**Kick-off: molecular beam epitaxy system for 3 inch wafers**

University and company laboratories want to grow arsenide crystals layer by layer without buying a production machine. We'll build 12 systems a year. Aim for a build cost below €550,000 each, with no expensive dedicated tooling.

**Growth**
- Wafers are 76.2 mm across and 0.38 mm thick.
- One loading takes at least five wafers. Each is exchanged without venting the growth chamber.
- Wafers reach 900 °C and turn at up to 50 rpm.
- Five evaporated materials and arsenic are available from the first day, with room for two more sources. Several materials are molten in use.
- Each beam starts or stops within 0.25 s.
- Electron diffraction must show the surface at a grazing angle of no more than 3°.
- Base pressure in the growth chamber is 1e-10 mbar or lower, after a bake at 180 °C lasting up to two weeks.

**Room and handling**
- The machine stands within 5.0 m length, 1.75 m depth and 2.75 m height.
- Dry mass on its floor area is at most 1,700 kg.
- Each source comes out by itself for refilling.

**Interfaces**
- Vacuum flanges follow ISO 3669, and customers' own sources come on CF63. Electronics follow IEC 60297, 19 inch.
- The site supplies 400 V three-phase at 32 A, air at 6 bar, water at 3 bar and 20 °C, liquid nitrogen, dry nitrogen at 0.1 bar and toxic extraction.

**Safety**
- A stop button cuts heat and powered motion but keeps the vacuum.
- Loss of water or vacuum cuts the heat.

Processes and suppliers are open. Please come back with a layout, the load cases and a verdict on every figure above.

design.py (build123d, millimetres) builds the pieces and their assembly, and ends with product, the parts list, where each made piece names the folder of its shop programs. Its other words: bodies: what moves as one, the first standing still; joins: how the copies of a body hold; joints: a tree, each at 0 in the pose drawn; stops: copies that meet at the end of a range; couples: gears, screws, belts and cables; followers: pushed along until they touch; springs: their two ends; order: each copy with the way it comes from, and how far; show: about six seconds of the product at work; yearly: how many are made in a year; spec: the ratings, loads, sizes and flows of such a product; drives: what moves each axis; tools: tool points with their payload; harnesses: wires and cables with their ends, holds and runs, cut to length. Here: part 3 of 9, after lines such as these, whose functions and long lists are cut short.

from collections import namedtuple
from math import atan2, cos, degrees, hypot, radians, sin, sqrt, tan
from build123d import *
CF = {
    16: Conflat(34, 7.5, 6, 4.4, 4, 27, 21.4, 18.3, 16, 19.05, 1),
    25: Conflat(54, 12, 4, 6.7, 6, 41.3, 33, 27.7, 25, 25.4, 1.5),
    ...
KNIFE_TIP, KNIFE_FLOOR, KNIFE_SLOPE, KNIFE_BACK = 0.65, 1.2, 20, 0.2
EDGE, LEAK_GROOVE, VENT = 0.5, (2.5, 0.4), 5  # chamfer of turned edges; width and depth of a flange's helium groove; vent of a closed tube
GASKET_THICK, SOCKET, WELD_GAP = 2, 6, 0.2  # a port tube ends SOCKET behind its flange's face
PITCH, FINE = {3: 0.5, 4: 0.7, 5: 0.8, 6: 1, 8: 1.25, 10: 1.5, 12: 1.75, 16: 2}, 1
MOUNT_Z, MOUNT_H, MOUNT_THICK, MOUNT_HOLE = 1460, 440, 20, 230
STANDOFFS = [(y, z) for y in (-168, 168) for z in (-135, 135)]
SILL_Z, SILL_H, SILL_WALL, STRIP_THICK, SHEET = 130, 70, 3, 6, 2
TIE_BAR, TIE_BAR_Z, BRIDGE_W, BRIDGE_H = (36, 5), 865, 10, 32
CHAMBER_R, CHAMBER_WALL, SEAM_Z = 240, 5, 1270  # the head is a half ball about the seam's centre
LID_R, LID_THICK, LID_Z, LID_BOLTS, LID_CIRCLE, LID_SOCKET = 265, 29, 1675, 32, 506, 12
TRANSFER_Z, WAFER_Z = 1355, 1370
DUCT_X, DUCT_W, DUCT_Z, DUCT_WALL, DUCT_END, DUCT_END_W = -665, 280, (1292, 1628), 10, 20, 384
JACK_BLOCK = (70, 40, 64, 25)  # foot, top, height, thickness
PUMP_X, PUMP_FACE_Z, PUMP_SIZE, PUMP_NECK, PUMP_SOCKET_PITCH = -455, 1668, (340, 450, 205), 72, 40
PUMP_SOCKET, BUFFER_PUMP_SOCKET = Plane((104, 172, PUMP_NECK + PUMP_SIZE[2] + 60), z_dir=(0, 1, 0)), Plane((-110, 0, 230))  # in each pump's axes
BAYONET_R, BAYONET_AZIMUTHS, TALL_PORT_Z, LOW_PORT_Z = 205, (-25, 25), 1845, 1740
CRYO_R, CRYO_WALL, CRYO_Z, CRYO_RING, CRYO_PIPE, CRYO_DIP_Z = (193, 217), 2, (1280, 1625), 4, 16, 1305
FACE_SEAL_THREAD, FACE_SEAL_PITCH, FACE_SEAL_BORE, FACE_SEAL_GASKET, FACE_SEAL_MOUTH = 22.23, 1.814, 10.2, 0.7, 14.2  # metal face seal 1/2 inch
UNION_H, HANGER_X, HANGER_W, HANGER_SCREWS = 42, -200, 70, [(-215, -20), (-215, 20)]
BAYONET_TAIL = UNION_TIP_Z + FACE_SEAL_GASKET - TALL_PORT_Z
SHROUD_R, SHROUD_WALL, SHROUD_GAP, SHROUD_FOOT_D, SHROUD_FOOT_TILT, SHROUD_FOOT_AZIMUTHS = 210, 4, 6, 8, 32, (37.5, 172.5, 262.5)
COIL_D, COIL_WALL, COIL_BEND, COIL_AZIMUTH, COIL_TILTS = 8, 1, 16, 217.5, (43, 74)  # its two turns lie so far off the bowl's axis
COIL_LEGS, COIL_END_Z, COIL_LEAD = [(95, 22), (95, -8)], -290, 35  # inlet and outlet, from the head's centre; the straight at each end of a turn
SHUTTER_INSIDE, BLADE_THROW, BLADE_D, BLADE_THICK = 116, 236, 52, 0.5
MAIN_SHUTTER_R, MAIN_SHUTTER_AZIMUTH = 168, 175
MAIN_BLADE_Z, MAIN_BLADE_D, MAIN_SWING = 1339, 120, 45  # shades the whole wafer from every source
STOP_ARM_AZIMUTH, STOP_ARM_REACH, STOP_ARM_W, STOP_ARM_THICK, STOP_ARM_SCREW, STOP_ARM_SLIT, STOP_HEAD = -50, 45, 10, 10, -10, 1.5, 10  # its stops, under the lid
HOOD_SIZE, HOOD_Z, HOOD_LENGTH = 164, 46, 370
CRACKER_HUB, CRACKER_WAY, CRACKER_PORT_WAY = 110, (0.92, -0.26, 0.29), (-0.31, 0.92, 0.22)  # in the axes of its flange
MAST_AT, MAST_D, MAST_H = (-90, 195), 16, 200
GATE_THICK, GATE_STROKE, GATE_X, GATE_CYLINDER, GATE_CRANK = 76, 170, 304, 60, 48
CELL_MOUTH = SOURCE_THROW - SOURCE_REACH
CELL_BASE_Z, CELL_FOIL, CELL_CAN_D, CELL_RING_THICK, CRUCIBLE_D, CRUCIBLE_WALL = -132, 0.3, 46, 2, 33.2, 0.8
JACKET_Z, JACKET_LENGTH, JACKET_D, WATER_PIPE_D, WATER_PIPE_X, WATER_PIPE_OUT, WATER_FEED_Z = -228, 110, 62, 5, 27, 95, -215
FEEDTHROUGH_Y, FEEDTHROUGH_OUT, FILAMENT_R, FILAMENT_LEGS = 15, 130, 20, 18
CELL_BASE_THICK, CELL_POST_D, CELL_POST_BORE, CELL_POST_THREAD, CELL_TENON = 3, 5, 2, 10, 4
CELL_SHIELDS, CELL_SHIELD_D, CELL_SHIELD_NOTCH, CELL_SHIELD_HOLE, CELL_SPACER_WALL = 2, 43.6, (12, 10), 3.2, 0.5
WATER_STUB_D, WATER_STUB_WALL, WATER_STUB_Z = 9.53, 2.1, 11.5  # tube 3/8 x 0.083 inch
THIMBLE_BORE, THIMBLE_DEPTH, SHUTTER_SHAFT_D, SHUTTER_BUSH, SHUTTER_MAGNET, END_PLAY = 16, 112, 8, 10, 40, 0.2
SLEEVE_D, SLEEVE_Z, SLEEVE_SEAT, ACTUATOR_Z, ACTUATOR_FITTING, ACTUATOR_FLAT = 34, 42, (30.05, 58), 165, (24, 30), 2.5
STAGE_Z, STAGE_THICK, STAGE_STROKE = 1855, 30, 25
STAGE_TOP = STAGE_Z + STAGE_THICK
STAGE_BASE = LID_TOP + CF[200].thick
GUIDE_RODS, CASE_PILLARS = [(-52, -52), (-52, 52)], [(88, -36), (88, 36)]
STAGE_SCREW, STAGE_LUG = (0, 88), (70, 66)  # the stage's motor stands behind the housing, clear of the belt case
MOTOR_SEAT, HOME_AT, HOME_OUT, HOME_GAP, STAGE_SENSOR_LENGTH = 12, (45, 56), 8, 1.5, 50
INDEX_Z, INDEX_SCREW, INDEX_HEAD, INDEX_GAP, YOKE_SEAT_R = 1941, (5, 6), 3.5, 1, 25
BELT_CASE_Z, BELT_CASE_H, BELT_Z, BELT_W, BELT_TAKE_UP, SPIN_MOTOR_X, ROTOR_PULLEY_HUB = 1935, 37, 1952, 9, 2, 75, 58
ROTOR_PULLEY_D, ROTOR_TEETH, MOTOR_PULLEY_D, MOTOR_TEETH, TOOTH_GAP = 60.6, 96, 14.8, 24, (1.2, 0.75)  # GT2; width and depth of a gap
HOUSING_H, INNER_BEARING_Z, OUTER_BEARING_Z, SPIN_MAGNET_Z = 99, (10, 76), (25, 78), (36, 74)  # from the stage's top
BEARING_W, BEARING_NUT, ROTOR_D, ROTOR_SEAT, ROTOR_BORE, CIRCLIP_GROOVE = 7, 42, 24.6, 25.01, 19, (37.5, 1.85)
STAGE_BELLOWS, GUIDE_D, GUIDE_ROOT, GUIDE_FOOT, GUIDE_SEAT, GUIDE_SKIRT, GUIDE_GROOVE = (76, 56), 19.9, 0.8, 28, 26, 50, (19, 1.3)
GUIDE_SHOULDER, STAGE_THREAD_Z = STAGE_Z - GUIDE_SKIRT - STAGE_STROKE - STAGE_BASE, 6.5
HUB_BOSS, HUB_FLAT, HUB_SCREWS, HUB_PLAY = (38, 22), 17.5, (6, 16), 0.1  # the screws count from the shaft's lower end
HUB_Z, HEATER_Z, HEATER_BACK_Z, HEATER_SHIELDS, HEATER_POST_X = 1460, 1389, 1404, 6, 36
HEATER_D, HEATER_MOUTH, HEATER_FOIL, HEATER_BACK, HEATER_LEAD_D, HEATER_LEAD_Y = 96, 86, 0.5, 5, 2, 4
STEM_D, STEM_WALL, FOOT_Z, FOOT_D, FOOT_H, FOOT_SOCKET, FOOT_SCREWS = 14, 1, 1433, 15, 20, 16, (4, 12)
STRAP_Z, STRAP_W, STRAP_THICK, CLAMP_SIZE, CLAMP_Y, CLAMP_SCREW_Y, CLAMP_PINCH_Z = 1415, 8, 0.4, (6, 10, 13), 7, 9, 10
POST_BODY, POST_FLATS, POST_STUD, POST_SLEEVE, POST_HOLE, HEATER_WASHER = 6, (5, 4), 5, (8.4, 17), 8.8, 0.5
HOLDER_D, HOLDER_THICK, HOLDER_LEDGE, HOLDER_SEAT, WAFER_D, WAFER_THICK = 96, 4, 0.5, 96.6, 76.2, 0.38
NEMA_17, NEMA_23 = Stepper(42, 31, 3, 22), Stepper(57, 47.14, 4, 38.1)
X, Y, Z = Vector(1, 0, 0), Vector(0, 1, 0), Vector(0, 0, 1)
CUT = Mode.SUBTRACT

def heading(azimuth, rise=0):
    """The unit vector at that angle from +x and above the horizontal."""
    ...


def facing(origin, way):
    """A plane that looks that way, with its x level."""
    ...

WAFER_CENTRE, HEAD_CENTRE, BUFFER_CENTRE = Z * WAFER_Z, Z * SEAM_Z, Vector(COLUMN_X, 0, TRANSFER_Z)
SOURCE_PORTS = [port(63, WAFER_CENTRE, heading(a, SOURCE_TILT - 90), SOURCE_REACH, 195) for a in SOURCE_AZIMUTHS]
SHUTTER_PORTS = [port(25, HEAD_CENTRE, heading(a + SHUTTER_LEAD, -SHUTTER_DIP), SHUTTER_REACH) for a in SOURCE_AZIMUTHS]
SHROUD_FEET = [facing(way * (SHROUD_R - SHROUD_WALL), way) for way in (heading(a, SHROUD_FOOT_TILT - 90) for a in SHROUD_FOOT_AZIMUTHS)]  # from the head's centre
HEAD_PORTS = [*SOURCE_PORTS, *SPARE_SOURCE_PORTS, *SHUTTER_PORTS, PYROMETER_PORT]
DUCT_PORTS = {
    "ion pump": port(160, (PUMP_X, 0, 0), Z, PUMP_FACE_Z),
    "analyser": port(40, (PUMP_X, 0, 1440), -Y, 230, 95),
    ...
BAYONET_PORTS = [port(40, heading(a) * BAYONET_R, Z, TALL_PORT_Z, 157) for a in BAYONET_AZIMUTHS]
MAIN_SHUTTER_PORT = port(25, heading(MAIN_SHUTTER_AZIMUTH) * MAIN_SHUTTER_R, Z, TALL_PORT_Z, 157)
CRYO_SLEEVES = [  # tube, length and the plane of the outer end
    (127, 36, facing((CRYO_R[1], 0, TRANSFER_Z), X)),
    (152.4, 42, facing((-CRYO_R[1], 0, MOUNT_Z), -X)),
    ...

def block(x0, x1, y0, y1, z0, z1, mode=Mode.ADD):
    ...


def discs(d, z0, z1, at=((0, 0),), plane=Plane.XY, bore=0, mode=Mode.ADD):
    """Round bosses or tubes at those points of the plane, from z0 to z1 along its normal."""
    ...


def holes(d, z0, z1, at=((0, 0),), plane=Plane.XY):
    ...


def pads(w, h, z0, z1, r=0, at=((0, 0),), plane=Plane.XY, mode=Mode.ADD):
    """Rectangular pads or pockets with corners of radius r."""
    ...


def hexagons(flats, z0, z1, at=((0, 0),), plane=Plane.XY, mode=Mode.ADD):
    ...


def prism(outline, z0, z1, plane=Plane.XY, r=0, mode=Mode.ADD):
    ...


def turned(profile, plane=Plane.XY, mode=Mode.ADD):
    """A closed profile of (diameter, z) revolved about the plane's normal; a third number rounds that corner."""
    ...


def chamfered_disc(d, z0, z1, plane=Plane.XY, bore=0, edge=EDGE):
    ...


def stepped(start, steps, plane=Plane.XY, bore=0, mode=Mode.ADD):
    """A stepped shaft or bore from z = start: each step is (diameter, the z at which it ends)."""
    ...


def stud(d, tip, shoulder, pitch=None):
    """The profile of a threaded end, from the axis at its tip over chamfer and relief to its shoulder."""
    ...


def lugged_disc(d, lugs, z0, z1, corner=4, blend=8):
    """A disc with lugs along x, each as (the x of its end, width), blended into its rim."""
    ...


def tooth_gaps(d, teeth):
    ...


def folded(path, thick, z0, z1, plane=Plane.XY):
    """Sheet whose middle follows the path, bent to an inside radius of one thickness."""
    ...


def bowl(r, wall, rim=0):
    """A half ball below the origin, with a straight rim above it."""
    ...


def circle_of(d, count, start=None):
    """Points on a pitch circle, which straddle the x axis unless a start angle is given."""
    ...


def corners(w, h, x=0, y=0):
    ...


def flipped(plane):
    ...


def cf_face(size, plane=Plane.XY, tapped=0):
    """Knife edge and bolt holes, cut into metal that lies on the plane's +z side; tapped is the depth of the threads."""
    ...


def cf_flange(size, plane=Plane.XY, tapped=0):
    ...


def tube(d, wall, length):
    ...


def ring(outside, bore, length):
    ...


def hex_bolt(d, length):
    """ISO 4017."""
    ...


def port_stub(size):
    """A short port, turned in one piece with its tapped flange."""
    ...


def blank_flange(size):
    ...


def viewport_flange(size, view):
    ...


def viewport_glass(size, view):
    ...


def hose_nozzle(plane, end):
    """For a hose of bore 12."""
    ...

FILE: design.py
def screwed_post(high):
    with BuildPart() as part:
        turned([*stud(10, -13, 0), (MAST_D, 0), (MAST_D, high - 2), (MAST_D - 4, high), (0, high)])
    return part.part


def make_cable_mast():
    return screwed_post(MAST_H)


def make_tie_bridge():
    top = BRIDGE_H - SHEET / 2
    with BuildPart() as part:
        folded([(-25, 0), (-25, top), (25, top), (25, 0)], SHEET, -BRIDGE_W / 2, BRIDGE_W / 2, Plane.XZ)
    return part.part


def duct_meets_shell():
    """The x at which the inner faces of the duct's sides touch the shell."""
    return -sqrt(CHAMBER_R**2 - (DUCT_W / 2 - DUCT_WALL) ** 2)


def duct_side(*ports):
    half = (DUCT_Z[1] - DUCT_Z[0]) / 2 - DUCT_WALL
    with BuildPart() as part:
        block(0, round(duct_meets_shell() - DUCT_X - 0.1, 1), -half, half, 0, DUCT_WALL)
        holes(CF[40].tube + WELD_GAP, 0, DUCT_WALL, [(DUCT_PORTS[p].face.origin.X - DUCT_X, DUCT_PORTS[p].face.origin.Z - MOUNT_Z) for p in ports])
    return part.part


def duct_deck(pump_port):
    with BuildPart() as part:
        block(0, round(duct_meets_shell() - DUCT_X), -DUCT_W / 2, DUCT_W / 2, 0, DUCT_WALL)
        holes(2 * CHAMBER_R + WELD_GAP, 0, DUCT_WALL, [(-DUCT_X, 0)])
        if pump_port:
            holes(CF[160].tube + WELD_GAP, 0, DUCT_WALL, [(PUMP_X - DUCT_X, 0)])
    return part.part


def make_duct_front():
    return duct_side("analyser")


def make_duct_back():
    return duct_side("gauge", "sublimator")


def make_duct_top():
    return duct_deck(True)


def make_duct_bottom():
    return duct_deck(False)


def make_duct_rib():
    with BuildPart() as part:
        block(0, round(duct_meets_shell() - DUCT_X), -58, 0, 0, 8)
        holes(8, 0, 8, [(315 + 19 * k, -32) for k in range(3)])  # for plug welds
    return part.part


def make_duct_end_plate():
    with BuildPart() as part:
        pads(DUCT_END_W, DUCT_Z[1] - DUCT_Z[0], 0, DUCT_END, 20)
        holes(CF[160].tube + WELD_GAP, 0, DUCT_END)
        holes(17.5, 0, DUCT_END, STANDOFFS)
    return part.part


def make_pump_jack_block():
    foot, top, high, thick = JACK_BLOCK
    with BuildPart() as part:
        prism([(-foot / 2, 0), (foot / 2, 0), (top / 2, high), (-top / 2, high)], -thick / 2, thick / 2, Plane.XZ)
        holes(10, high - 30, high)
    return part.part


def cryopanel_shell(r):
    foot = Z * (CRYO_Z[0] + CRYO_RING)
    with BuildPart() as part:
        discs(2 * r, 0, CRYO_Z[1] - CRYO_Z[0] - 2 * CRYO_RING, bore=2 * (r - CRYO_WALL))
        for d, length, end in CRYO_SLEEVES:
            holes(d + WELD_GAP, -length - 5, 5, plane=Plane(end.origin - foot, end.x_dir, end.z_dir))
    return part.part


def make_cryopanel_inner_shell():
    return cryopanel_shell(CRYO_R[0] + CRYO_WALL)


def make_cryopanel_outer_shell():
    return cryopanel_shell(CRYO_R[1])


def make_cryopanel_floor_ring():
    return ring(2 * CRYO_R[1], 2 * CRYO_R[0], CRYO_RING)


def make_cryopanel_roof():
    """Closes the tank and reaches inward over the stage."""
    with BuildPart() as part:
        discs(2 * CRYO_R[1], 0, CRYO_RING, bore=140)
        holes(CRYO_PIPE + WELD_GAP, 0, CRYO_RING, [(p.face.origin.X, p.face.origin.Y) for p in BAYONET_PORTS])
        holes(16, 0, CRYO_RING, [(MAIN_SHUTTER_PORT.face.origin.X, MAIN_SHUTTER_PORT.face.origin.Y)])
    return part.part


def make_cryopanel_dip_pipe():
    """Leads the liquid to the tank's floor, so that the gas leaves by the other union"""
    return tube(CRYO_PIPE, 1.5, CRYO_Z[1] - CRYO_RING - CRYO_DIP_Z)


def make_cryopanel_hanger():
    """The third point from which the tank hangs, across from the two bayonets, whose long tails give as it shrinks"""
    top = LID_Z - CRYO_Z[1]
    with BuildPart() as part:
        folded([(HANGER_X, 0), (HANGER_X, top - SHEET / 2), (HANGER_X - 26, top - SHEET / 2)], SHEET, -HANGER_W / 2, HANGER_W / 2, Plane.XZ)
        holes(7, top - SHEET, top, HANGER_SCREWS)
    return part.part


def make_face_seal_union():
    with BuildPart() as part:
        stepped(0, [(CRYO_PIPE, UNION_H - 19), (FACE_SEAL_THREAD, UNION_H - 5), (19.4, UNION_H)])
        hexagons(24, UNION_H - 26, UNION_H - 19)
        holes(FACE_SEAL_BORE, 0, UNION_H)
    return part.part


def make_face_seal_gasket():
    return ring(19.8, 11.2, FACE_SEAL_GASKET)


def make_nitrogen_bayonet():
    """Its cold tail hangs from the jacket's top, so that the flange stays warm, and ends under the lid in a nut that passes the port."""
    mouth = BAYONET_TAIL - FACE_SEAL_MOUTH
    with BuildPart() as part:
        cf_flange(40)
        stepped(CF[40].thick, [(36, 30), (32, 168), (46, 178), (38, 190)])
        holes(29, 0, 165)
        discs(12.7, BAYONET_TAIL, 165)
        hexagons(27, mouth, mouth + 22.4)
        stepped(mouth, [(FACE_SEAL_THREAD, BAYONET_TAIL), (FACE_SEAL_BORE, 170), (13, 190)], mode=CUT)
    return part.part


def shroud_hole(p):
    return 14 if p in SHUTTER_PORTS else CF[p.size].tube - 4


def make_source_shroud():
    """Lines the head, and ends short of the cryopanel; its own coil cools it."""
    with BuildPart() as part:
        bowl(SHROUD_R, SHROUD_WALL, CRYO_Z[0] - SHROUD_GAP - SEAM_Z)
        for p in HEAD_PORTS:
            holes(shroud_hole(p), -p.length - 60, 0, plane=Plane(p.face.origin - HEAD_CENTRE, p.face.x_dir, p.face.z_dir))
        for foot in SHROUD_FEET:
            holes(SHROUD_FOOT_D + WELD_GAP / 2, -1, SHROUD_WALL + 1, plane=foot)
    return part.part


def coil_turn(tilt, start, end):
    """A turn on the shroud from one azimuth to another: the corner before it, its start, middle and end, and the corner after it."""
    way = 90 if end > start else -90
    first, middle, last = (heading(azimuth, tilt - 90) * (SHROUD_R + (COIL_D + WELD_GAP) / 2) for azimuth in (start, (start + end) / 2, end))
    return first - heading(start + way) * COIL_LEAD, first, middle, last, last + heading(end + way) * COIL_LEAD


def coil_path():
    """In by one leg, round below the sources, back round above them, and out by the other leg."""
    lower, upper = coil_turn(COIL_TILTS[0], 21, 339), coil_turn(COIL_TILTS[1], 345, 11)
    inlet, outlet = ([Vector(x, y, COIL_END_Z), Vector(x, y, -sqrt((SHROUD_R + 10) ** 2 - x**2 - y**2))] for x, y in COIL_LEGS)
    rising, falling, crossing = (heading(azimuth, tilt - 90) * (SHROUD_R + 8) for azimuth, tilt in ((-7, sum(COIL_TILTS) / 2), (1, sum(COIL_TILTS) / 2), (0, COIL_TILTS[0])))
    with BuildLine() as path:
        FilletPolyline(*inlet, *lower[:2], radius=COIL_BEND)
        ThreePointArc(*lower[1:4])
        FilletPolyline(*lower[3:], rising, *upper[:2], radius=COIL_BEND)
        ThreePointArc(*upper[1:4])
        FilletPolyline(*upper[3:], falling, crossing, *reversed(outlet), radius=COIL_BEND)
    return path.wire()


def make_shroud_coil():
    """One length of tube, both of whose ends pass out through the head, so that the water has no joint in the vacuum"""
    path = coil_path()
    with BuildPart() as part:
        with BuildSketch(Plane((*COIL_LEGS[0], COIL_END_Z))):
            Circle(COIL_D / 2)
            Circle(COIL_D / 2 - COIL_WALL, mode=CUT)
        sweep(path=path)
    return part.part


def make_shroud_foot():
    with BuildPart() as part:
        discs(SHROUD_FOOT_D, 0, CHAMBER_R - CHAMBER_WALL - SHROUD_R + SHROUD_WALL - 0.1)
    return part.part


def make_port_stub_cf25():
    return port_stub(25)


def make_port_stub_cf40():
    return port_stub(40)


def make_port_stub_cf63():
    return port_stub(63)


def make_port_stub_cf100():
    return port_stub(100)


def make_port_stub_cf160():
    return port_stub(160)


def make_blank_flange_cf25():
    return blank_flange(25)


def make_blank_flange_cf63():
    return blank_flange(63)


def make_burst_disc():
    with BuildPart() as part:
        cf_flange(40)
        stepped(CF[40].thick, [(26, 20), (36, 34)])
        holes(19, 0, 24)
    return part.part


def kf25_port(plane, start, end):
    """A clamp flange to ISO 2861 on its tube."""
    turned([(0, start), (28, start), (28, end - 4.6), (40, end - 3), (40, end), (0, end)], plane)
    stepped(end - 20, [(24, end - 2.5), (26.2, end)], plane, mode=CUT)


def make_roughing_valve():
    """Through it the growth chamber is vented with nitrogen, and roughed by the pump cart"""
    with BuildPart() as part:
        cf_flange(40)
        stepped(CF[40].thick, [(38, 40), (48, 112), (30, 128)])
        hexagons(17, 128, 142)
        kf25_port(radial(-90, 0, 63), 0, 55)
        holes(32, 0, 40)
    return part.part


def shuttered_window(size, view, knob_offset, knob_end):
    """A bought window on a shutter flange, with the shutter's knob standing out along +y."""
    cf, upward = CF[size], Plane((knob_offset, 0, CF[size].thick / 2), X, Y)
    with BuildPart() as part:
        cf_flange(size)
        stepped(cf.thick, [(cf.outside - 4, cf.thick + 1), (cf.outside, 2 * cf.thick)])
        stepped(30, [(14, knob_end - 62), (34, knob_end - 54), (24, knob_end - 42), (34, knob_end - 8), (28, knob_end)], upward)
        holes(cf.hole, 0, 2 * cf.thick, circle_of(cf.circle, cf.bolts))
        stepped(0, [(view - 4, 1.5 * cf.thick), (view, 2 * cf.thick)], mode=CUT)
    return part.part


def make_viewport_frame():
    return shuttered_window(63, 66, 0, 150)


def make_viewport_glass():
    with BuildPart() as part:
        discs(66, 1.5 * CF[63].thick, 2 * CF[63].thick - 2)
    return part.part


def make_screen_frame():
    return shuttered_window(100, 100, 40, 185)


def make_screen_glass():
    with BuildPart() as part:
        discs(100, 1.5 * CF[100].thick, 2 * CF[100].thick - 2)
    return part.part


def make_pyrometer_port_frame():
    with BuildPart() as part:  # with its window
        add([viewport_flange(40, 38), viewport_glass(40, 38)])
    return part.part


def make_hood_collar():
    face = 2 * CF[100].thick
    with BuildPart() as part:
        discs(HOOD_SIZE, face - 14, HOOD_Z, bore=148)
        holes(CF[100].outside + 0.1, 0, face)
        holes(5, -HOOD_SIZE, 0, [(0, face - 7)], Plane.XZ)
    return part.part


def make_hood_front():
    with BuildPart() as part:
        pads(HOOD_SIZE, HOOD_SIZE, 0, SHEET, 2 * SHEET)
        holes(148, 0, SHEET)
    return part.part


def make_hood_half():
    half = (HOOD_SIZE - SHEET) / 2
    with BuildPart() as part:
        folded([(0, -half), (half, -half), (half, half), (0, half)], SHEET, 0, HOOD_LENGTH)
    return part.part


def make_hood_end():
    with BuildPart() as part:
        pads(HOOD_SIZE, HOOD_SIZE, 0, SHEET, 2 * SHEET)
        holes(18, 0, SHEET)
        holes(4.5, 0, SHEET, [(-18, 0), (18, 0)])
    return part.part


def make_screen_camera():
    with BuildPart() as part:
        pads(48, 48, -60, 0, 4)
        discs(38, -110, -60)
        discs(16, 0, 8)
        holes(4, -10, 0, [(-18, 0), (18, 0)])
    return part.part


def make_electron_gun():
    with BuildPart() as part:
        cf_flange(40)
        stepped(CF[40].thick, [(38, 60), (76, 150), (60, 270), (84, 330), (24, 350)])
        holes(12, 0, 60)
    return part.part


def make_flux_gauge_drive():
    with BuildPart() as part:
        cf_flange(40)
        stepped(CF[40].thick, [(38, 60), (56, 290), (32, 520)])
        holes(10.1, 0, 300)
    return part.part


def make_flux_gauge_head():
    with BuildPart() as part:
        stepped(-85, [(28, -35), (10, 300)])
        holes(24, -85, -42)
    return part.part


def make_ion_gauge():
    with BuildPart() as part:
        cf_flange(40)
        discs(24, -52, 5)
        stepped(CF[40].thick, [(36, 46), (62, 92), (32, 118)])
    return part.part


def make_sublimator():
    with BuildPart() as part:
        cf_flange(40)
        stepped(-290, [(28, -284), (6, -180), (28, -174), (16, 5)])
        discs(2, -284, -180, circle_of(20, 3))
        stepped(CF[40].thick, [(34, 80)])
    return part.part


def make_gas_analyser_probe():
    with BuildPart() as part:
        cf_flange(40)
        discs(28, -110, 5)
        stepped(CF[40].thick, [(38, 110), (70, 136), (52, 170)])
        discs(4, CF[40].outside / 2 - 1, 180, plane=radial(104, 0, CF[40].thick / 2))  # lever of the shield over its filament
    return part.part


def make_gas_analyser_case():
    with BuildPart() as part:
        pads(84, 126, 170, 400, 4, [(0, -6)])
        holes(58, 396, 400, [(0, 22)])  # fan
        discs(20, 396, 400, [(0, 22)])
        for turn in (-45, 45):  # its guard
            pads(60, 3, 396, 400, plane=Plane((0, 22, 0), heading(turn), Z))
        holes(6, 398, 400, corners(50, 50, y=22))
        pads(4, 5, 176, 394, 0, [(-42, 20), (42, 20)], mode=CUT)  # air slots between the case's halves
        pads(40, 14, 400, 406, 2, [(0, -42)])
    return part.part


def make_ion_pump():
    top = PUMP_NECK + PUMP_SIZE[2]
    with BuildPart() as part:
        pads(*PUMP_SIZE[:2], PUMP_NECK, top, 12)
        cf_flange(160)
        stepped(CF[160].thick, [(CF[160].tube, top + 36), (CF[160].outside, top + 57.5), (196, top + 58.5), (CF[160].outside, top + 80)])
        hexagons(13, top + 80, top + 85.3, circle_of(CF[160].circle, CF[160].bolts))
        holes(146, 0, top)
        hexagons(18, top, top + 7.5, corners(250, 370))  # bolts of the magnets' cover
        pads(82, 82, top, top + 122, 3, [(124, 118)])  # terminal box, and its lid
        pads(84, 84, top + 108, top + 122, 4, [(124, 118)])
        discs(12, top + 122, top + 178, [(112, 118), (136, 118)])
        for x in (0, PUMP_SOCKET_PITCH):  # sockets for high voltage and the bake heater
            discs(20, -14, 0, plane=Plane(PUMP_SOCKET.origin + X * x, z_dir=Y))
    return part.part


def make_cryopump():
    with BuildPart() as part:
        cf_flange(160)
        stepped(CF[160].thick, [(CF[160].tube, 70), (180, 250), (80, 370), (110, 390)])
        pads(110, 170, 390, 500, 10, [(0, -25)])
        discs(22, -90, -55, [(-25, 420), (-25, 470)], Plane.YZ)  # helium couplings
        discs(28, 80, 145, plane=radial(180, 0, 200))  # roughing port, for regeneration behind the shut gate
        hose_nozzle(radial(180, 0, 200), 170)
        stepped(-22, [(40, 30), (46, 90)], Plane((-115, 0, 200), X, Y))  # its solenoid valve
        stepped(80, [(14, 105), (24, 135), (8, 150)], radial(180, 0, 110))  # purge valve
        stepped(80, [(16, 100), (34, 140)], radial(90, 0, 200))  # relief valve, in its exhaust housing
        hose_nozzle(radial(90, 0, 200), 165)
        holes(146, 0, 220)
    return part.part


def make_gate_valve_body():
    """Its faces lie on z = 0 and z = GATE_THICK, and its cylinder points along +y."""
    mid = GATE_THICK / 2
    along = Plane((0, 0, mid), X, Y)
    with BuildPart() as part:
        discs(CF[160].outside, 0, GATE_THICK)
        pads(206, 31, -104, 335, 4, plane=along)
        for side in (-1, 1):  # plug welds of the plate's rails
            holes(10, mid + side * 14.5, mid + side * 16, [(x, y) for x in (-92, 92) for y in range(165, 320, 48)])
        pads(216, 62, 335, 347, 6, plane=along)
        pads(196, 44, 347, 372, 6, plane=along)
        pads(216, 62, 372, 386, 6, plane=along)
        for z0, z1 in ((331, 335), (386, 390)):  # the bonnet's bolts and their nuts
            hexagons(10, z0, z1, [(side * x, y) for side in (-1, 1) for x in (42, 70, 98) for y in (-24, 24)], along)
        pads(GATE_CYLINDER - 2, GATE_CYLINDER - 2, 386, 515, 7, plane=along)
        for z0, z1 in ((386, 412), (413, 500), (501, 515)):  # the cylinder's barrel between its caps
            pads(GATE_CYLINDER, GATE_CYLINDER, z0, z1, 8, plane=along)
        discs(14, 515, 536, plane=along)
        pads(18, GATE_CRANK + 18, 526, 534, 6, [(0, -GATE_CRANK / 2)], along)  # crank of the hand override
        discs(12, 534, 562, [(0, -GATE_CRANK)], along)
        pads(6, 8, 425, 490, 0, [(-GATE_CYLINDER / 2, 0)], along, CUT)  # slot of the position indicator
        pads(60, 4, 235, 310, 0, [(55, -17)], along)  # position switches
        pads(22, 28, mid + 18, mid + 19, 0, corners(28, 35, 55, 272.5), mode=CUT)
        cf_face(160, tapped=12)
        cf_face(160, flipped(Plane.XY.offset(GATE_THICK)), tapped=12)
        holes(150, 0, GATE_THICK)
        pads(168, 14.1, -83, 83 + GATE_STROKE, plane=along, mode=CUT)
        holes(12.1, 0, 335 + GATE_STROKE, plane=along)
    return part.part


def make_gate_valve_plate():
    mid = GATE_THICK / 2
    with BuildPart() as part:
        discs(166, mid - 7, mid + 7)
        discs(12, 70, 330, plane=Plane((0, 0, mid), X, Y))
    return part.part


# ---------------------------------------------------------------- Sources

WATER_PIPES = [(-WATER_PIPE_X, 0), (WATER_PIPE_X, 0)]
CELL_POSTS = [(-16, 0), (16, 0)]
FILAMENT = circle_of(2 * FILAMENT_R, FILAMENT_LEGS, 90 + 180 / FILAMENT_LEGS)
FILAMENT_ENDS = [FILAMENT[0], FILAMENT[-1]]
LEAD_Z, LEAD_SOCKET, SENSOR_Y, CRUCIBLE_FLOOR = CELL_BASE_Z + 10, 8, -9, -140
CELL_RINGS = (CELL_MOUTH + 5, CRUCIBLE_FLOOR - 3)
CELL_SPACER_Z, CELL_FOIL_Z = CELL_RINGS[1] + CELL_RING_THICK, CELL_MOUTH + CRUCIBLE_WALL + 0.7
CELL_DIMPLES, CELL_SHIELD_HOLES, CELL_SHIELD_NOTCHES = circle_of(24, 3, 0), [(0, side * SENSOR_Y) for side in (-1, 1)], [(0, side * CELL_SHIELD_D / 2) for side in (-1, 1)]


def make_cell_flange():
    with BuildPart() as part:
        cf_flange(63)
        holes(WATER_PIPE_D + 0.1, 0, CF[63].thick, WATER_PIPES)
        holes(round(WATER_STUB_D + 0.1, 1), WATER_STUB_Z, CF[63].thick, WATER_PIPES)
        holes(16, 0, CF[63].thick, [(0, -FEEDTHROUGH_Y), (0, FEEDTHROUGH_Y)])
        holes(CELL_POST_D, 0, CELL_POST_THREAD + 3, CELL_POSTS)
    return part.part


def make_cell_post():
    """A thick tube, whose bore vents its thread in the flange; its tenon is welded into the cell's base."""
    with BuildPart() as part:
        stepped(0, [(CELL_TENON, CELL_BASE_THICK), (CELL_POST_D, CELL_POST_THREAD - CELL_BASE_Z)], bore=CELL_POST_BORE)
        chamfer(part.edges().group_by(Axis.Z)[-1].sort_by(SortBy.RADIUS)[-1], EDGE)
    return part.part


def make_cell_base():
    with BuildPart() as part:
        discs(CELL_CAN_D - 2 * CELL_FOIL - 0.1, 0, CELL_BASE_THICK)
        holes(CELL_TENON + 0.1, 0, CELL_BASE_THICK, [*CELL_POSTS, *FILAMENT_ENDS, (0, SENSOR_Y)])
    return part.part

def make_cell_shield():
    """Throws the crucible's heat back from the base. It stands on three dimples, half a turn round from the next; the notches clear the filament's ends."""
    with BuildPart() as part:
        discs(CELL_SHIELD_D, 0, SHIELD_THICK)
        pads(*CELL_SHIELD_NOTCH, 0, SHIELD_THICK, 1, CELL_SHIELD_NOTCHES, mode=CUT)
        holes(CELL_SHIELD_HOLE, 0, SHIELD_THICK, CELL_SHIELD_HOLES)
        dimples(CELL_DIMPLES)
    return part.part


def make_cell_spacer():
    """Stands on the base round the shields and carries the rings, the inner foil and the crucible, so that the filament bears only itself."""
    return tube(CELL_CAN_D - 1, CELL_SPACER_WALL, CELL_BASE_Z - CELL_SPACER_Z)


def make_cell_outer_foil():
    """It ends short of the crucible's lip."""
    return tube(CELL_CAN_D, CELL_FOIL, CELL_BASE_Z + CELL_BASE_THICK - CELL_FOIL_Z)


def make_cell_inner_foil():
    return tube(CELL_CAN_D - 1, CELL_FOIL, CELL_RINGS[1] - CELL_RINGS[0] - CELL_RING_THICK)


def make_filament_ring():
    """Its collar guides the crucible; that of the front ring is the seat of the crucible's lip."""
    with BuildPart() as part:
        stepped(CELL_MOUTH + CRUCIBLE_WALL - CELL_RINGS[0], [(CRUCIBLE_D + 4, 0), (CELL_CAN_D - 0.8, CELL_RING_THICK)], bore=CRUCIBLE_D + 1)
        holes(1.2, 0, CELL_RING_THICK, FILAMENT)
    return part.part


def make_cell_filament():
    front, back = CELL_RINGS[0] - 1.6, CELL_RINGS[1] + CELL_RING_THICK + 1.6
    path = [(x, y, z) for k, (x, y) in enumerate(FILAMENT) for z in ((front, back) if k % 2 else (back, front))]
    path[0], path[-1] = [(x, y, LEAD_Z + LEAD_SOCKET) for x, y in FILAMENT_ENDS]
    with BuildPart() as part:
        with BuildLine():
            FilletPolyline(*path, radius=1.5)
        with BuildSketch(Plane(path[0])):
            Circle(0.5)
        sweep()
    return part.part


def make_crucible():
    """75 cm3, with a little draft for its mandrel."""
    deep, wall, foot = CRUCIBLE_FLOOR - CELL_MOUTH, CRUCIBLE_WALL, CRUCIBLE_D - 0.6
    with BuildPart() as part:
        turned([(0, deep), (foot, deep, 4), (CRUCIBLE_D, wall, 0.5), (CELL_CAN_D, wall), (CELL_CAN_D, 0),
                (CRUCIBLE_D - 2 * wall, 0, 0.5 + wall), (foot - 2 * wall, deep - wall, 4 - wall), (0, deep - wall)])
    return part.part


def make_jacket_sleeve():
    with BuildPart() as part:
        stepped(0, [(JACKET_D - 2.1, 3), (48.8, JACKET_LENGTH - 5), (JACKET_D, JACKET_LENGTH)], bore=CELL_CAN_D + 0.8)
        holes(WATER_PIPE_D + 0.1, JACKET_LENGTH - 5, JACKET_LENGTH, WATER_PIPES)
    return part.part


def make_jacket_tube():
    return tube(JACKET_D, 1, JACKET_LENGTH - 5)


def make_water_pipe():
    return tube(WATER_PIPE_D, 0.5, WATER_PIPE_OUT - JACKET_Z - JACKET_LENGTH + 5)


def make_water_feed_pipe():
    """Reaches to the jacket's hot end."""
    return tube(WATER_PIPE_D, 0.5, WATER_PIPE_OUT - WATER_FEED_Z)


def make_water_stub():
    """Sheathes a water pipe outside the flange and takes the hose's compression union; the two are welded together at their tips."""
    return tube(WATER_STUB_D, WATER_STUB_WALL, WATER_PIPE_OUT - WATER_STUB_Z)


def feedthrough_body(y):
    stepped(KNIFE_FLOOR, [(15.9, 78), (26, 92), (19, 108), (24, FEEDTHROUGH_OUT)], Plane((0, y, 0)))


def make_power_feedthrough():
    with BuildPart() as part:
        feedthrough_body(FEEDTHROUGH_Y)
        discs(2.4, LEAD_Z, 2, FILAMENT_ENDS)
        holes(1.05, LEAD_Z, LEAD_Z + LEAD_SOCKET, FILAMENT_ENDS)
    return part.part


def make_cell_thermocouple():
    with BuildPart() as part:
        feedthrough_body(-FEEDTHROUGH_Y)
        discs(2.4, CRUCIBLE_FLOOR + 0.2, 2, [(0, SENSOR_Y)])
    return part.part


CRACKER_WATER, CRACKER_TERMINALS = [(34, 12), (-8, -35)], (-42, 48)


def cracker_axis():
    return Plane((0, 0, CRACKER_HUB), Z.cross(Vector(CRACKER_WAY)), CRACKER_WAY)


def cracker_sockets():
    return Plane(cracker_axis().location * radial(-50, 58, 200).location)


def make_cracker_body():
    """The cracking zone points at the wafer; the crucible lies across it, behind a blanked loading port."""
    loading = facing((0, 0, CRACKER_HUB), CRACKER_PORT_WAY)
    terminals = Plane(cracker_axis().from_local_coords(CRACKER_TERMINALS), cracker_axis().x_dir, CRACKER_WAY)
    with BuildPart() as part:
        cf_flange(63)
        stepped(CELL_MOUTH, [(40, -120), (56, 5), (60, CRACKER_HUB)])
        with Locations((0, 0, CRACKER_HUB)):
            Sphere(52)
        stepped(0, [(88, 56), (140, 72), (134, 73), (140, 88)], loading)
        hexagons(13, 88, 93, circle_of(118, 16), loading)
        stepped(0, [(70, 84), (92, 232), (100, 250), (30, 318)], cracker_axis())
        stepped(95, [(50, 150), (70, 172), (44, 215), (70, 240), (24, 275)], terminals)
        discs(8, 250, 275, CRACKER_WATER, cracker_axis())
        discs(20, -16, 0, [(0, -15), (0, 15)], cracker_sockets())
        holes(20, CELL_MOUTH, CELL_MOUTH + 60)
    return part.part


def make_cracker_positioner():
    with BuildPart() as part:
        stepped(318, [(44, 345)], cracker_axis())
        pads(60, 60, 345, 412, 10, plane=cracker_axis())
        discs(44, 412, 425, plane=cracker_axis())
    return part.part


# ---------------------------------------------------------------- Shutters

TENON, TENON_H = 5.5, 0.4  # two flats on the shaft's end key the blade
MAIN_BLADE_THICK, SHUTTER_VENT = 1.5, 1.5


def make_shutter_housing():
    """A flange with a closed thimble, through whose wall the magnets couple; the sleeve's seat is knurled."""
    with BuildPart() as part:
        cf_flange(25)
        stepped(CF[25].thick, [(22, SLEEVE_Z - 3), (SLEEVE_D, SLEEVE_Z), SLEEVE_SEAT, (THIMBLE_BORE + 2, THIMBLE_DEPTH + 3)])
        chamfer([edges.sort_by(SortBy.RADIUS)[-1] for edges in part.edges().filter_by(GeomType.CIRCLE).group_by(Axis.Z)[-2:]], EDGE)
        holes(THIMBLE_BORE, 0, THIMBLE_DEPTH)
    return part.part


def shutter_bush(collar=0):
    """The bore keeps its play when pressed in and baked; three vents let the room behind it be pumped."""
    outside, bore = THIMBLE_BORE + 0.08, SHUTTER_SHAFT_D + 0.25
    with BuildPart() as part:
        chamfered_disc(outside, -collar, SHUTTER_BUSH, bore=bore)
        if collar:
            discs(CF[25].gasket_bore - 0.5, -collar, 0, bore=bore)
        holes(SHUTTER_VENT, -collar, SHUTTER_BUSH, circle_of(12, 3))
    return part.part


def make_shutter_bush():
    return shutter_bush()


def make_shutter_collar_bush():
    """Its collar is shut in between the two flanges."""
    return shutter_bush(2 * KNIFE_FLOOR - END_PLAY)


def shutter_shaft(inside):
    with BuildPart() as part:
        discs(SHUTTER_SHAFT_D, -inside - TENON_H, THIMBLE_DEPTH - 1)
        pads(10, 4, -inside - TENON_H, -inside, 0, [(0, s * (TENON / 2 + 2)) for s in (-1, 1)], mode=CUT)
        holes(4, -inside - TENON_H, 13 - inside)
        holes(1.5, 0, SHUTTER_SHAFT_D, [(0, 13 - inside)], Plane.XZ)  # vents the thread
    return part.part


def make_shutter_shaft():
    return shutter_shaft(SHUTTER_INSIDE)


def make_main_shutter_shaft():
    return shutter_shaft(TALL_PORT_Z - MAIN_BLADE_Z)


def make_shutter_inner_magnet():
    """Its can runs out in a hub, which is plug-welded to the shaft away from the magnets and locates it between the bushes."""
    end = THIMBLE_DEPTH - SHUTTER_BUSH - END_PLAY
    with BuildPart() as part:
        stepped(KNIFE_FLOOR + SHUTTER_BUSH + END_PLAY, [(10.5, end - SHUTTER_MAGNET - 1), (15, end - 1), (10.5, end)], bore=SHUTTER_SHAFT_D + 0.04)
        holes(4, -10, 10, [(0, 24)], Plane.XZ)
    return part.part


def make_shutter_outer_magnet():
    with BuildPart() as part:
        discs(28, 0, 70)
        stepped(0, [(19, 58), (6.04, 70)], mode=CUT)
        block(-3, 3, ACTUATOR_FLAT + 0.02, 4, 58, 70)
    return part.part


def make_shutter_sleeve():
    length = ACTUATOR_Z + 10 - SLEEVE_Z
    with BuildPart() as part:
        stepped(0, [(SLEEVE_D, length - 10), (SLEEVE_D + 5, length)], bore=30)
        holes(4, -SLEEVE_D, 0, [(0, length - 5)], Plane.YZ)
    return part.part


def make_shutter_actuator_case():
    with BuildPart() as part:
        stepped(0, [(29.95, 10), (SLEEVE_D, 50)])
        discs(9, 12, ACTUATOR_FITTING[0], [(0, ACTUATOR_FITTING[1] + z) for z in (-8, 8)], Plane.XZ, bore=4)  # push-in fittings
        stepped(0, [(6.05, 14), (24.1, 44.1)], mode=CUT)
    return part.part


def make_shutter_actuator_shaft():
    with BuildPart() as part:
        stepped(-46, [(6, 14), (24, 44)])
        block(-3, 3, ACTUATOR_FLAT, 4, -46, -33, CUT)
    return part.part


def blade_layout():
    """The blade's own plane on the shutter port, and in it: the bend line's y, the bend's angle, and the paddle's centre across and beyond the bend."""
    shaft, source = SHUTTER_PORTS[0].face.offset(-SHUTTER_INSIDE), SOURCE_PORTS[0].face
    centre = shaft.to_local_coords(WAFER_CENTRE + source.z_dir * BLADE_THROW) + Z * BLADE_THICK / 2
    normal = shaft.to_local_coords(shaft.origin + source.z_dir)
    toward = Vector(normal.X, normal.Y)
    own = Plane((0, 0, -SHUTTER_INSIDE), toward.cross(Z), Z)
    angle = round(degrees(atan2(toward.length, normal.Z)))
    return own, round(centre.dot(normal) / toward.length), angle, round(centre.dot(own.x_dir)), round(-centre.Z / sin(radians(angle)))


def tenon_slot(thick):
    pads(SHUTTER_SHAFT_D + 0.2, TENON + 0.1, -thick, 0, mode=CUT)


def make_shutter_blade():
    _, bend, angle, across, beyond = blade_layout()
    slope, half, arm = Vector(0, cos(radians(angle)), -sin(radians(angle))), BLADE_THICK / 2, 8
    paddle = Plane((across, bend, -half), X, X.cross(slope))
    side = 1 if across > 0 else -1
    with BuildPart() as part:
        prism([(-side * arm, -arm), (side * arm, -arm), (across + side * arm, bend - 12), (across + side * arm, bend - 3), (across - side * arm, bend - 3), (-side * arm, arm)], -BLADE_THICK, 0)
        folded([(bend - 3, -half), (bend, -half), (bend + 3 * slope.Y, 3 * slope.Z - half)], BLADE_THICK, across - arm, across + arm, Plane.YZ)
        pads(2 * arm, beyond - 3, -half, half, 0, [(0, (beyond + 3) / 2)], paddle)
        discs(BLADE_D, -half, half, [(0, beyond)], paddle)
        tenon_slot(BLADE_THICK)
    return part.part


def make_blade_screw():
    """The ribs under its flange keep it tight"""
    with BuildPart() as part:
        turned([(0, -10), (4, -10), (4, 0), (9.4, 0), (9.4, 0.8), (7, 0.8), (3.8, 2.2), (0, 2.2)])
        hexagons(2.5, 0.9, 2.2, mode=CUT)
    return part.part


def make_main_shutter_blade():
    with BuildPart() as part:
        pads(MAIN_SHUTTER_R + 12, 24, -MAIN_BLADE_THICK, 0, 8, [(MAIN_SHUTTER_R / 2 - 6, 0)])
        discs(MAIN_BLADE_D, -MAIN_BLADE_THICK, 0, [(MAIN_SHUTTER_R, 0)])
        tenon_slot(MAIN_BLADE_THICK)
    return part.part


def make_shutter_stop_arm():
    """Clamped on the main shutter's shaft, out of the beams, between two screw heads: the heavy blade can't swing on against its magnets"""
    half = STOP_ARM_W / 2
    with BuildPart() as part:
        lugged_disc(16, [(STOP_ARM_REACH + 7, STOP_ARM_W), (STOP_ARM_SCREW - 6, STOP_ARM_W + 4)], 0, STOP_ARM_THICK, corner=1.5, blend=3)
        holes(SHUTTER_SHAFT_D, 0, STOP_ARM_THICK)
        block(2 * STOP_ARM_SCREW, 0, -STOP_ARM_SLIT / 2, STOP_ARM_SLIT / 2, 0, STOP_ARM_THICK, CUT)
        for d, side in ((4.5, 1), (4, -1)):
            holes(d, 0, side * (half + 2), [(STOP_ARM_SCREW, STOP_ARM_THICK / 2)], Plane.XZ)
    return part.part


# ---------------------------------------------------------------- Manipulator

MOTOR_SCREWS, STAGE_MOTOR_SCREWS = (corners(frame.holes, frame.holes) for frame in (NEMA_17, NEMA_23))
STAGE_POSTS = [*GUIDE_RODS, STAGE_SCREW, HOME_AT]
HOME_POST_H = STAGE_Z - HOME_OUT - STAGE_STROKE - HOME_GAP - STAGE_BASE
HEATER_POSTS = [(-HEATER_POST_X, 0), (HEATER_POST_X, 0)]
HEATER_LEADS, SHIELD_DIMPLES = [(0, -HEATER_LEAD_Y), (0, HEATER_LEAD_Y)], circle_of(76, 3, 90)
SHIELD_D, SHIELD_THICK, SHIELD_PITCH, DIMPLE_D, NUT_POST_H, LEAD_NUT, CRADLE_Z = 94.6, 0.4, 1.5, 4, 72, 20, WAFER_Z - HOLDER_LEDGE
ELEMENT_D, ELEMENT_SLOT, CRADLE_WINDOW, CRADLE_SLOT, CRADLE_BORE, CRADLE_LIP = 84, 1.5, (100, 21), 58, 90, 0.8
ELEMENT_Z, ELEMENT_PAD, CAN_SCREWS, STEM_Z = HEATER_Z + HEATER_FOIL + 1, 3, (90, 270), FOOT_Z + FOOT_H
POST_TIP_Z, POST_SHOULDER_Z, POST_COLLAR_Z = -4, ELEMENT_PAD + HEATER_WASHER, STRAP_Z - ELEMENT_Z  # from the element's face
ELEMENT_SLOTS = [(x, (-1) ** k * (ELEMENT_D / 2 + 6 - round(sqrt((ELEMENT_D / 2) ** 2 - x**2)))) for k, x in enumerate(range(-30, 31, 6))]


def make_stage_flange():
    with BuildPart() as part:
        cf_flange(200)
        holes(STAGE_BELLOWS[1], 0, CF[200].thick)
        holes(10, STAGE_THREAD_Z, CF[200].thick, STAGE_POSTS)
    return part.part


def make_stage_bellows():
    return ring(*STAGE_BELLOWS, STAGE_Z - STAGE_BASE)


def make_stage_guide_rod():
    """Its shoulder is the stage's lower stop, and a circlip in its groove the upper."""
    top = STAGE_TOP - STAGE_BASE
    with BuildPart() as part:
        turned([*stud(10, -13, 0), (GUIDE_FOOT, 0), (GUIDE_FOOT, GUIDE_SHOULDER), (GUIDE_D, GUIDE_SHOULDER, GUIDE_ROOT), (GUIDE_D, top + 3), (GUIDE_D - 1, top + 4), (0, top + 4)])
        discs(GUIDE_FOOT, top, top + GUIDE_GROOVE[1], bore=GUIDE_GROOVE[0], mode=CUT)
        holes(8, -GUIDE_FOOT, GUIDE_FOOT, [(0, 20)], Plane.YZ)  # for a tommy bar
    return part.part


def circlip(d, groove, thick, eye):
    """DIN 471, for a shaft of that diameter"""
    with BuildPart() as part:
        discs(groove + 2.8 * eye, 0, thick, [(0.36 * eye, 0)])
        pads(2.8 * eye, 5.6 * eye, 0, thick, 2, [(-d / 2 - 0.6 * eye, 0)])
        holes(groove, 0, thick)
        holes(eye, 0, thick, [(-d / 2 - 0.8 * eye, side * 1.6 * eye) for side in (-1, 1)])
        block(-d, 0, -1, 1, 0, thick, CUT)
    return part.part


def make_stage_circlip():
    return circlip(20, GUIDE_GROOVE[0], 1.2, 2)


def make_stage_bush():
    """So long that the air's load, 88 beside the lead screw, can't cock the stage; the mouth of its bore clears the radius at the rod's shoulder."""
    with BuildPart() as part:
        stepped(-GUIDE_SKIRT, [(GUIDE_SEAT + 4, 0), (GUIDE_SEAT + 0.05, STAGE_THICK)], bore=round(GUIDE_D))
        chamfer([*part.edges().group_by(Axis.Z)[0], part.edges().group_by(Axis.Z)[-1].sort_by(SortBy.RADIUS)[-1]], EDGE)
    return part.part


def make_stage_plate():
    """Its bore is that of the bellows, whose upper rim is welded to it from inside."""
    seat = STAGE_THICK - MOTOR_SEAT
    with BuildPart() as part:
        with BuildSketch() as outline:
            with Locations((26, 0)):
                Rectangle(190, 138)
            with Locations(STAGE_SCREW):
                Rectangle(*STAGE_LUG)
            fillet(outline.vertices(), 10)
        extrude(amount=STAGE_THICK)
        holes(STAGE_BELLOWS[1], 0, STAGE_THICK)
        cf_face(63, flipped(Plane.XY.offset(STAGE_THICK)), tapped=16)
        holes(GUIDE_SEAT, 0, STAGE_THICK, GUIDE_RODS)
        pads(NEMA_23.size + 1, NEMA_23.size + 1, seat, STAGE_THICK, 6.5, [STAGE_SCREW], mode=CUT)
        holes(NEMA_23.pilot + 0.4, 0, seat, [STAGE_SCREW])
        holes(4.5, 0, seat, corners(NEMA_23.holes, NEMA_23.holes, *STAGE_SCREW))
        holes(6, STAGE_THICK - 14, STAGE_THICK, CASE_PILLARS)
        holes(8, 0, STAGE_THICK, [HOME_AT])
    return part.part


def make_home_post():
    """The stage's sensor feels its top just before the lower stop"""
    return screwed_post(HOME_POST_H)


def make_stage_sensor():
    """Its sensing face lies on z = 0"""
    with BuildPart() as part:
        stepped(0, [(6.8, 1), (8, STAGE_SENSOR_LENGTH)])
    return part.part


def make_stage_nut_post():
    with BuildPart() as part:
        turned([*stud(10, -13, 0), (24, 0), (24, NUT_POST_H - 1), (22, NUT_POST_H), (0, NUT_POST_H)])
        stepped(25, [(9, NUT_POST_H - LEAD_NUT - 4), (14, NUT_POST_H)], mode=CUT)
        holes(5, -12, 12, [(0, 12)], Plane.YZ)  # for a tommy bar
    return part.part


def stepper_case(length, frame=NEMA_17):
    """Its face lies on z = 0 and its shaft points down."""
    with BuildPart() as part:
        pads(frame.size, frame.size, 0, length)
        chamfer(part.edges().filter_by(Axis.Z), 4)
        discs(frame.pilot, -2, 0)
        holes(8.1, -2, 30)
        holes(frame.thread, 0, 2 * frame.thread + 1, corners(frame.holes, frame.holes))
    return part.part


def lead_screw(length):
    with BuildPart() as part:
        discs(8, -length, 30)
    return part.part


def make_stage_motor_case():
    """Air, weight and friction load the screw with 620 N, for which it needs 0.7 N m; the motor gives 1.05 at 150 rpm."""
    return stepper_case(60, NEMA_23)


def make_stage_lead_screw():
    return lead_screw(90)


def lead_nut():
    """It is screwed in up to its hexagon, with thread lock."""
    with BuildPart() as part:
        discs(14, 0, LEAD_NUT)
        hexagons(15, LEAD_NUT, LEAD_NUT + 3)
        holes(8.1, 0, LEAD_NUT + 3)
    return part.part


def make_stage_lead_nut():
    return lead_nut()


def make_rotary_housing():
    """The vacuum wall between the two rotors."""
    seat, end, clip = INNER_BEARING_Z[0], INNER_BEARING_Z[1] + BEARING_W, OUTER_BEARING_Z[1] + BEARING_W
    with BuildPart() as part:
        cf_flange(63)
        stepped(CF[63].thick, [(43, OUTER_BEARING_Z[0]), (40, HOUSING_H)])
        chamfer(part.edges().group_by(Axis.Z)[-1], 1)
        stepped(0, [(BEARING_NUT, seat - 2 * FINE), (BEARING_NUT + 0.6, seat), (37, end + END_PLAY), (33, end + 2), (CF[16].gasket_bore, HOUSING_H)], mode=CUT)
        discs(42, clip, clip + CIRCLIP_GROOVE[1], bore=CIRCLIP_GROOVE[0], mode=CUT)
        cf_face(16, flipped(Plane.XY.offset(HOUSING_H)), tapped=11)
    return part.part


def make_circlip():
    return circlip(40, CIRCLIP_GROOVE[0], 1.75, 2.5)


def make_bearing_nut():
    with BuildPart() as part:
        chamfered_disc(BEARING_NUT, 0, 7, bore=32, edge=0.7)
        pads(BEARING_NUT + 2, 4, 0, 2, mode=CUT)
    return part.part


def make_rotor_shaft():
    with BuildPart() as part:
        stepped(HUB_Z - STAGE_TOP, [(ROTOR_D, INNER_BEARING_Z[0]), (ROTOR_SEAT, INNER_BEARING_Z[1] + BEARING_W)], bore=ROTOR_BORE)
        holes(3, 0, ROTOR_D, [(0, HUB_Z - STAGE_TOP + z) for z in HUB_SCREWS], Plane.XZ)
    return part.part


def bearing_inner(bore):
    with BuildPart() as part:
        stepped(0, [(bore + 5, 1.98), (bore + 2.96, 5.02), (bore + 5, 7)], bore=bore)
    return part.part


def bearing_outer(outside):
    with BuildPart() as part:
        discs(outside, 0, 7)
        stepped(0, [(outside - 5, 2), (outside - 9, 5), (outside - 5, 7)], mode=CUT)
    return part.part


def make_rotor_bearing_inner():
    return bearing_inner(25)


def make_rotor_bearing_outer():
    return bearing_outer(37)


def make_pulley_bearing_inner():
    return bearing_inner(39.99)


def make_pulley_bearing_outer():
    return bearing_outer(52.01)


def make_spin_inner_magnet():
    """Its hub is plug-welded to the shaft and spaces the bearings' inner rings."""
    with BuildPart() as part:
        stepped(INNER_BEARING_Z[0] + BEARING_W, [(28, SPIN_MAGNET_Z[0]), (35.5, SPIN_MAGNET_Z[1]), (28, INNER_BEARING_Z[1])], bore=ROTOR_SEAT + 0.04)
        holes(5, -20, 20, [(0, 26)], Plane.XZ)
    return part.part


def make_spin_outer_magnet():
    """Its yoke spaces the bearings' outer rings, and has two seats for the tips of the pulley's screws."""
    start = OUTER_BEARING_Z[0] + BEARING_W
    with BuildPart() as part:
        discs(51.9, start, OUTER_BEARING_Z[1])
        stepped(start, [(48, SPIN_MAGNET_Z[0]), (41.5, SPIN_MAGNET_Z[1]), (48, OUTER_BEARING_Z[1])], mode=CUT)
        for azimuth in (-90, 90):
            holes(INDEX_SCREW[0] + 0.1, 0, 2, plane=radial(azimuth, YOKE_SEAT_R, INDEX_Z - STAGE_TOP))
    return part.part


def make_rotor_pulley():
    """The outer rotor, of a steel that grows in the bake as its bearings do; the flanges of the motor's pulley keep the belt on its teeth."""
    band = BELT_Z - STAGE_TOP - OUTER_BEARING_Z[0] - 1
    with BuildPart() as part:
        chamfered_disc(ROTOR_PULLEY_HUB, 0, OUTER_BEARING_Z[1] + BEARING_W - OUTER_BEARING_Z[0], bore=52)
        discs(ROTOR_PULLEY_D, band, band + BELT_W + 2, bore=52)
        holes(TOOTH_GAP[0], band, band + BELT_W + 2, tooth_gaps(ROTOR_PULLEY_D, ROTOR_TEETH))
        for d, azimuth in ((INDEX_SCREW[0], 90), (4, -90)):
            holes(d, 0, ROTOR_PULLEY_HUB, plane=radial(azimuth, 0, INDEX_Z - STAGE_TOP - OUTER_BEARING_Z[0]))
    return part.part


def make_index_screw():
    """Pins the pulley to the magnet's yoke. Its head passes 1 from the index sensor, which is otherwise 6.5 from the pulley"""
    return hex_bolt(*INDEX_SCREW)


def make_motor_pulley():
    with BuildPart() as part:
        stepped(-1.5, [(18, -0.5), (MOTOR_PULLEY_D, BELT_W + 0.5), (18, BELT_W + 6)], bore=5.02)
        holes(TOOTH_GAP[0], -0.5, BELT_W + 0.5, tooth_gaps(MOTOR_PULLEY_D, MOTOR_TEETH))
        holes(3, 0, 9, plane=radial(180, 0, BELT_W + 3))
    return part.part


def make_spin_belt():
    lean = (ROTOR_PULLEY_D - MOTOR_PULLEY_D) / 2 / SPIN_MOTOR_X
    with BuildPart() as part:
        for grow, mode in ((1.2, Mode.ADD), (0, CUT)):
            wheels = [(0, ROTOR_PULLEY_D / 2 + grow), (SPIN_MOTOR_X, MOTOR_PULLEY_D / 2 + grow)]
            (a, b), (c, d) = [[(x + r * lean, s * r * sqrt(1 - lean**2)) for s in (1, -1)] for x, r in wheels]
            with BuildSketch():
                with BuildLine():
                    ThreePointArc(a, (-wheels[0][1], 0), b)
                    Line(b, d)
                    ThreePointArc(d, (sum(wheels[1]), 0), c)
                    Line(c, a)
                make_face()
            extrude(amount=BELT_W, mode=mode)
    return part.part


def make_spin_motor_case():
    return stepper_case(72)


def make_spin_motor_shaft():
    with BuildPart() as part:
        stepped(-25, [(5, -2), (8, 30)])
    return part.part
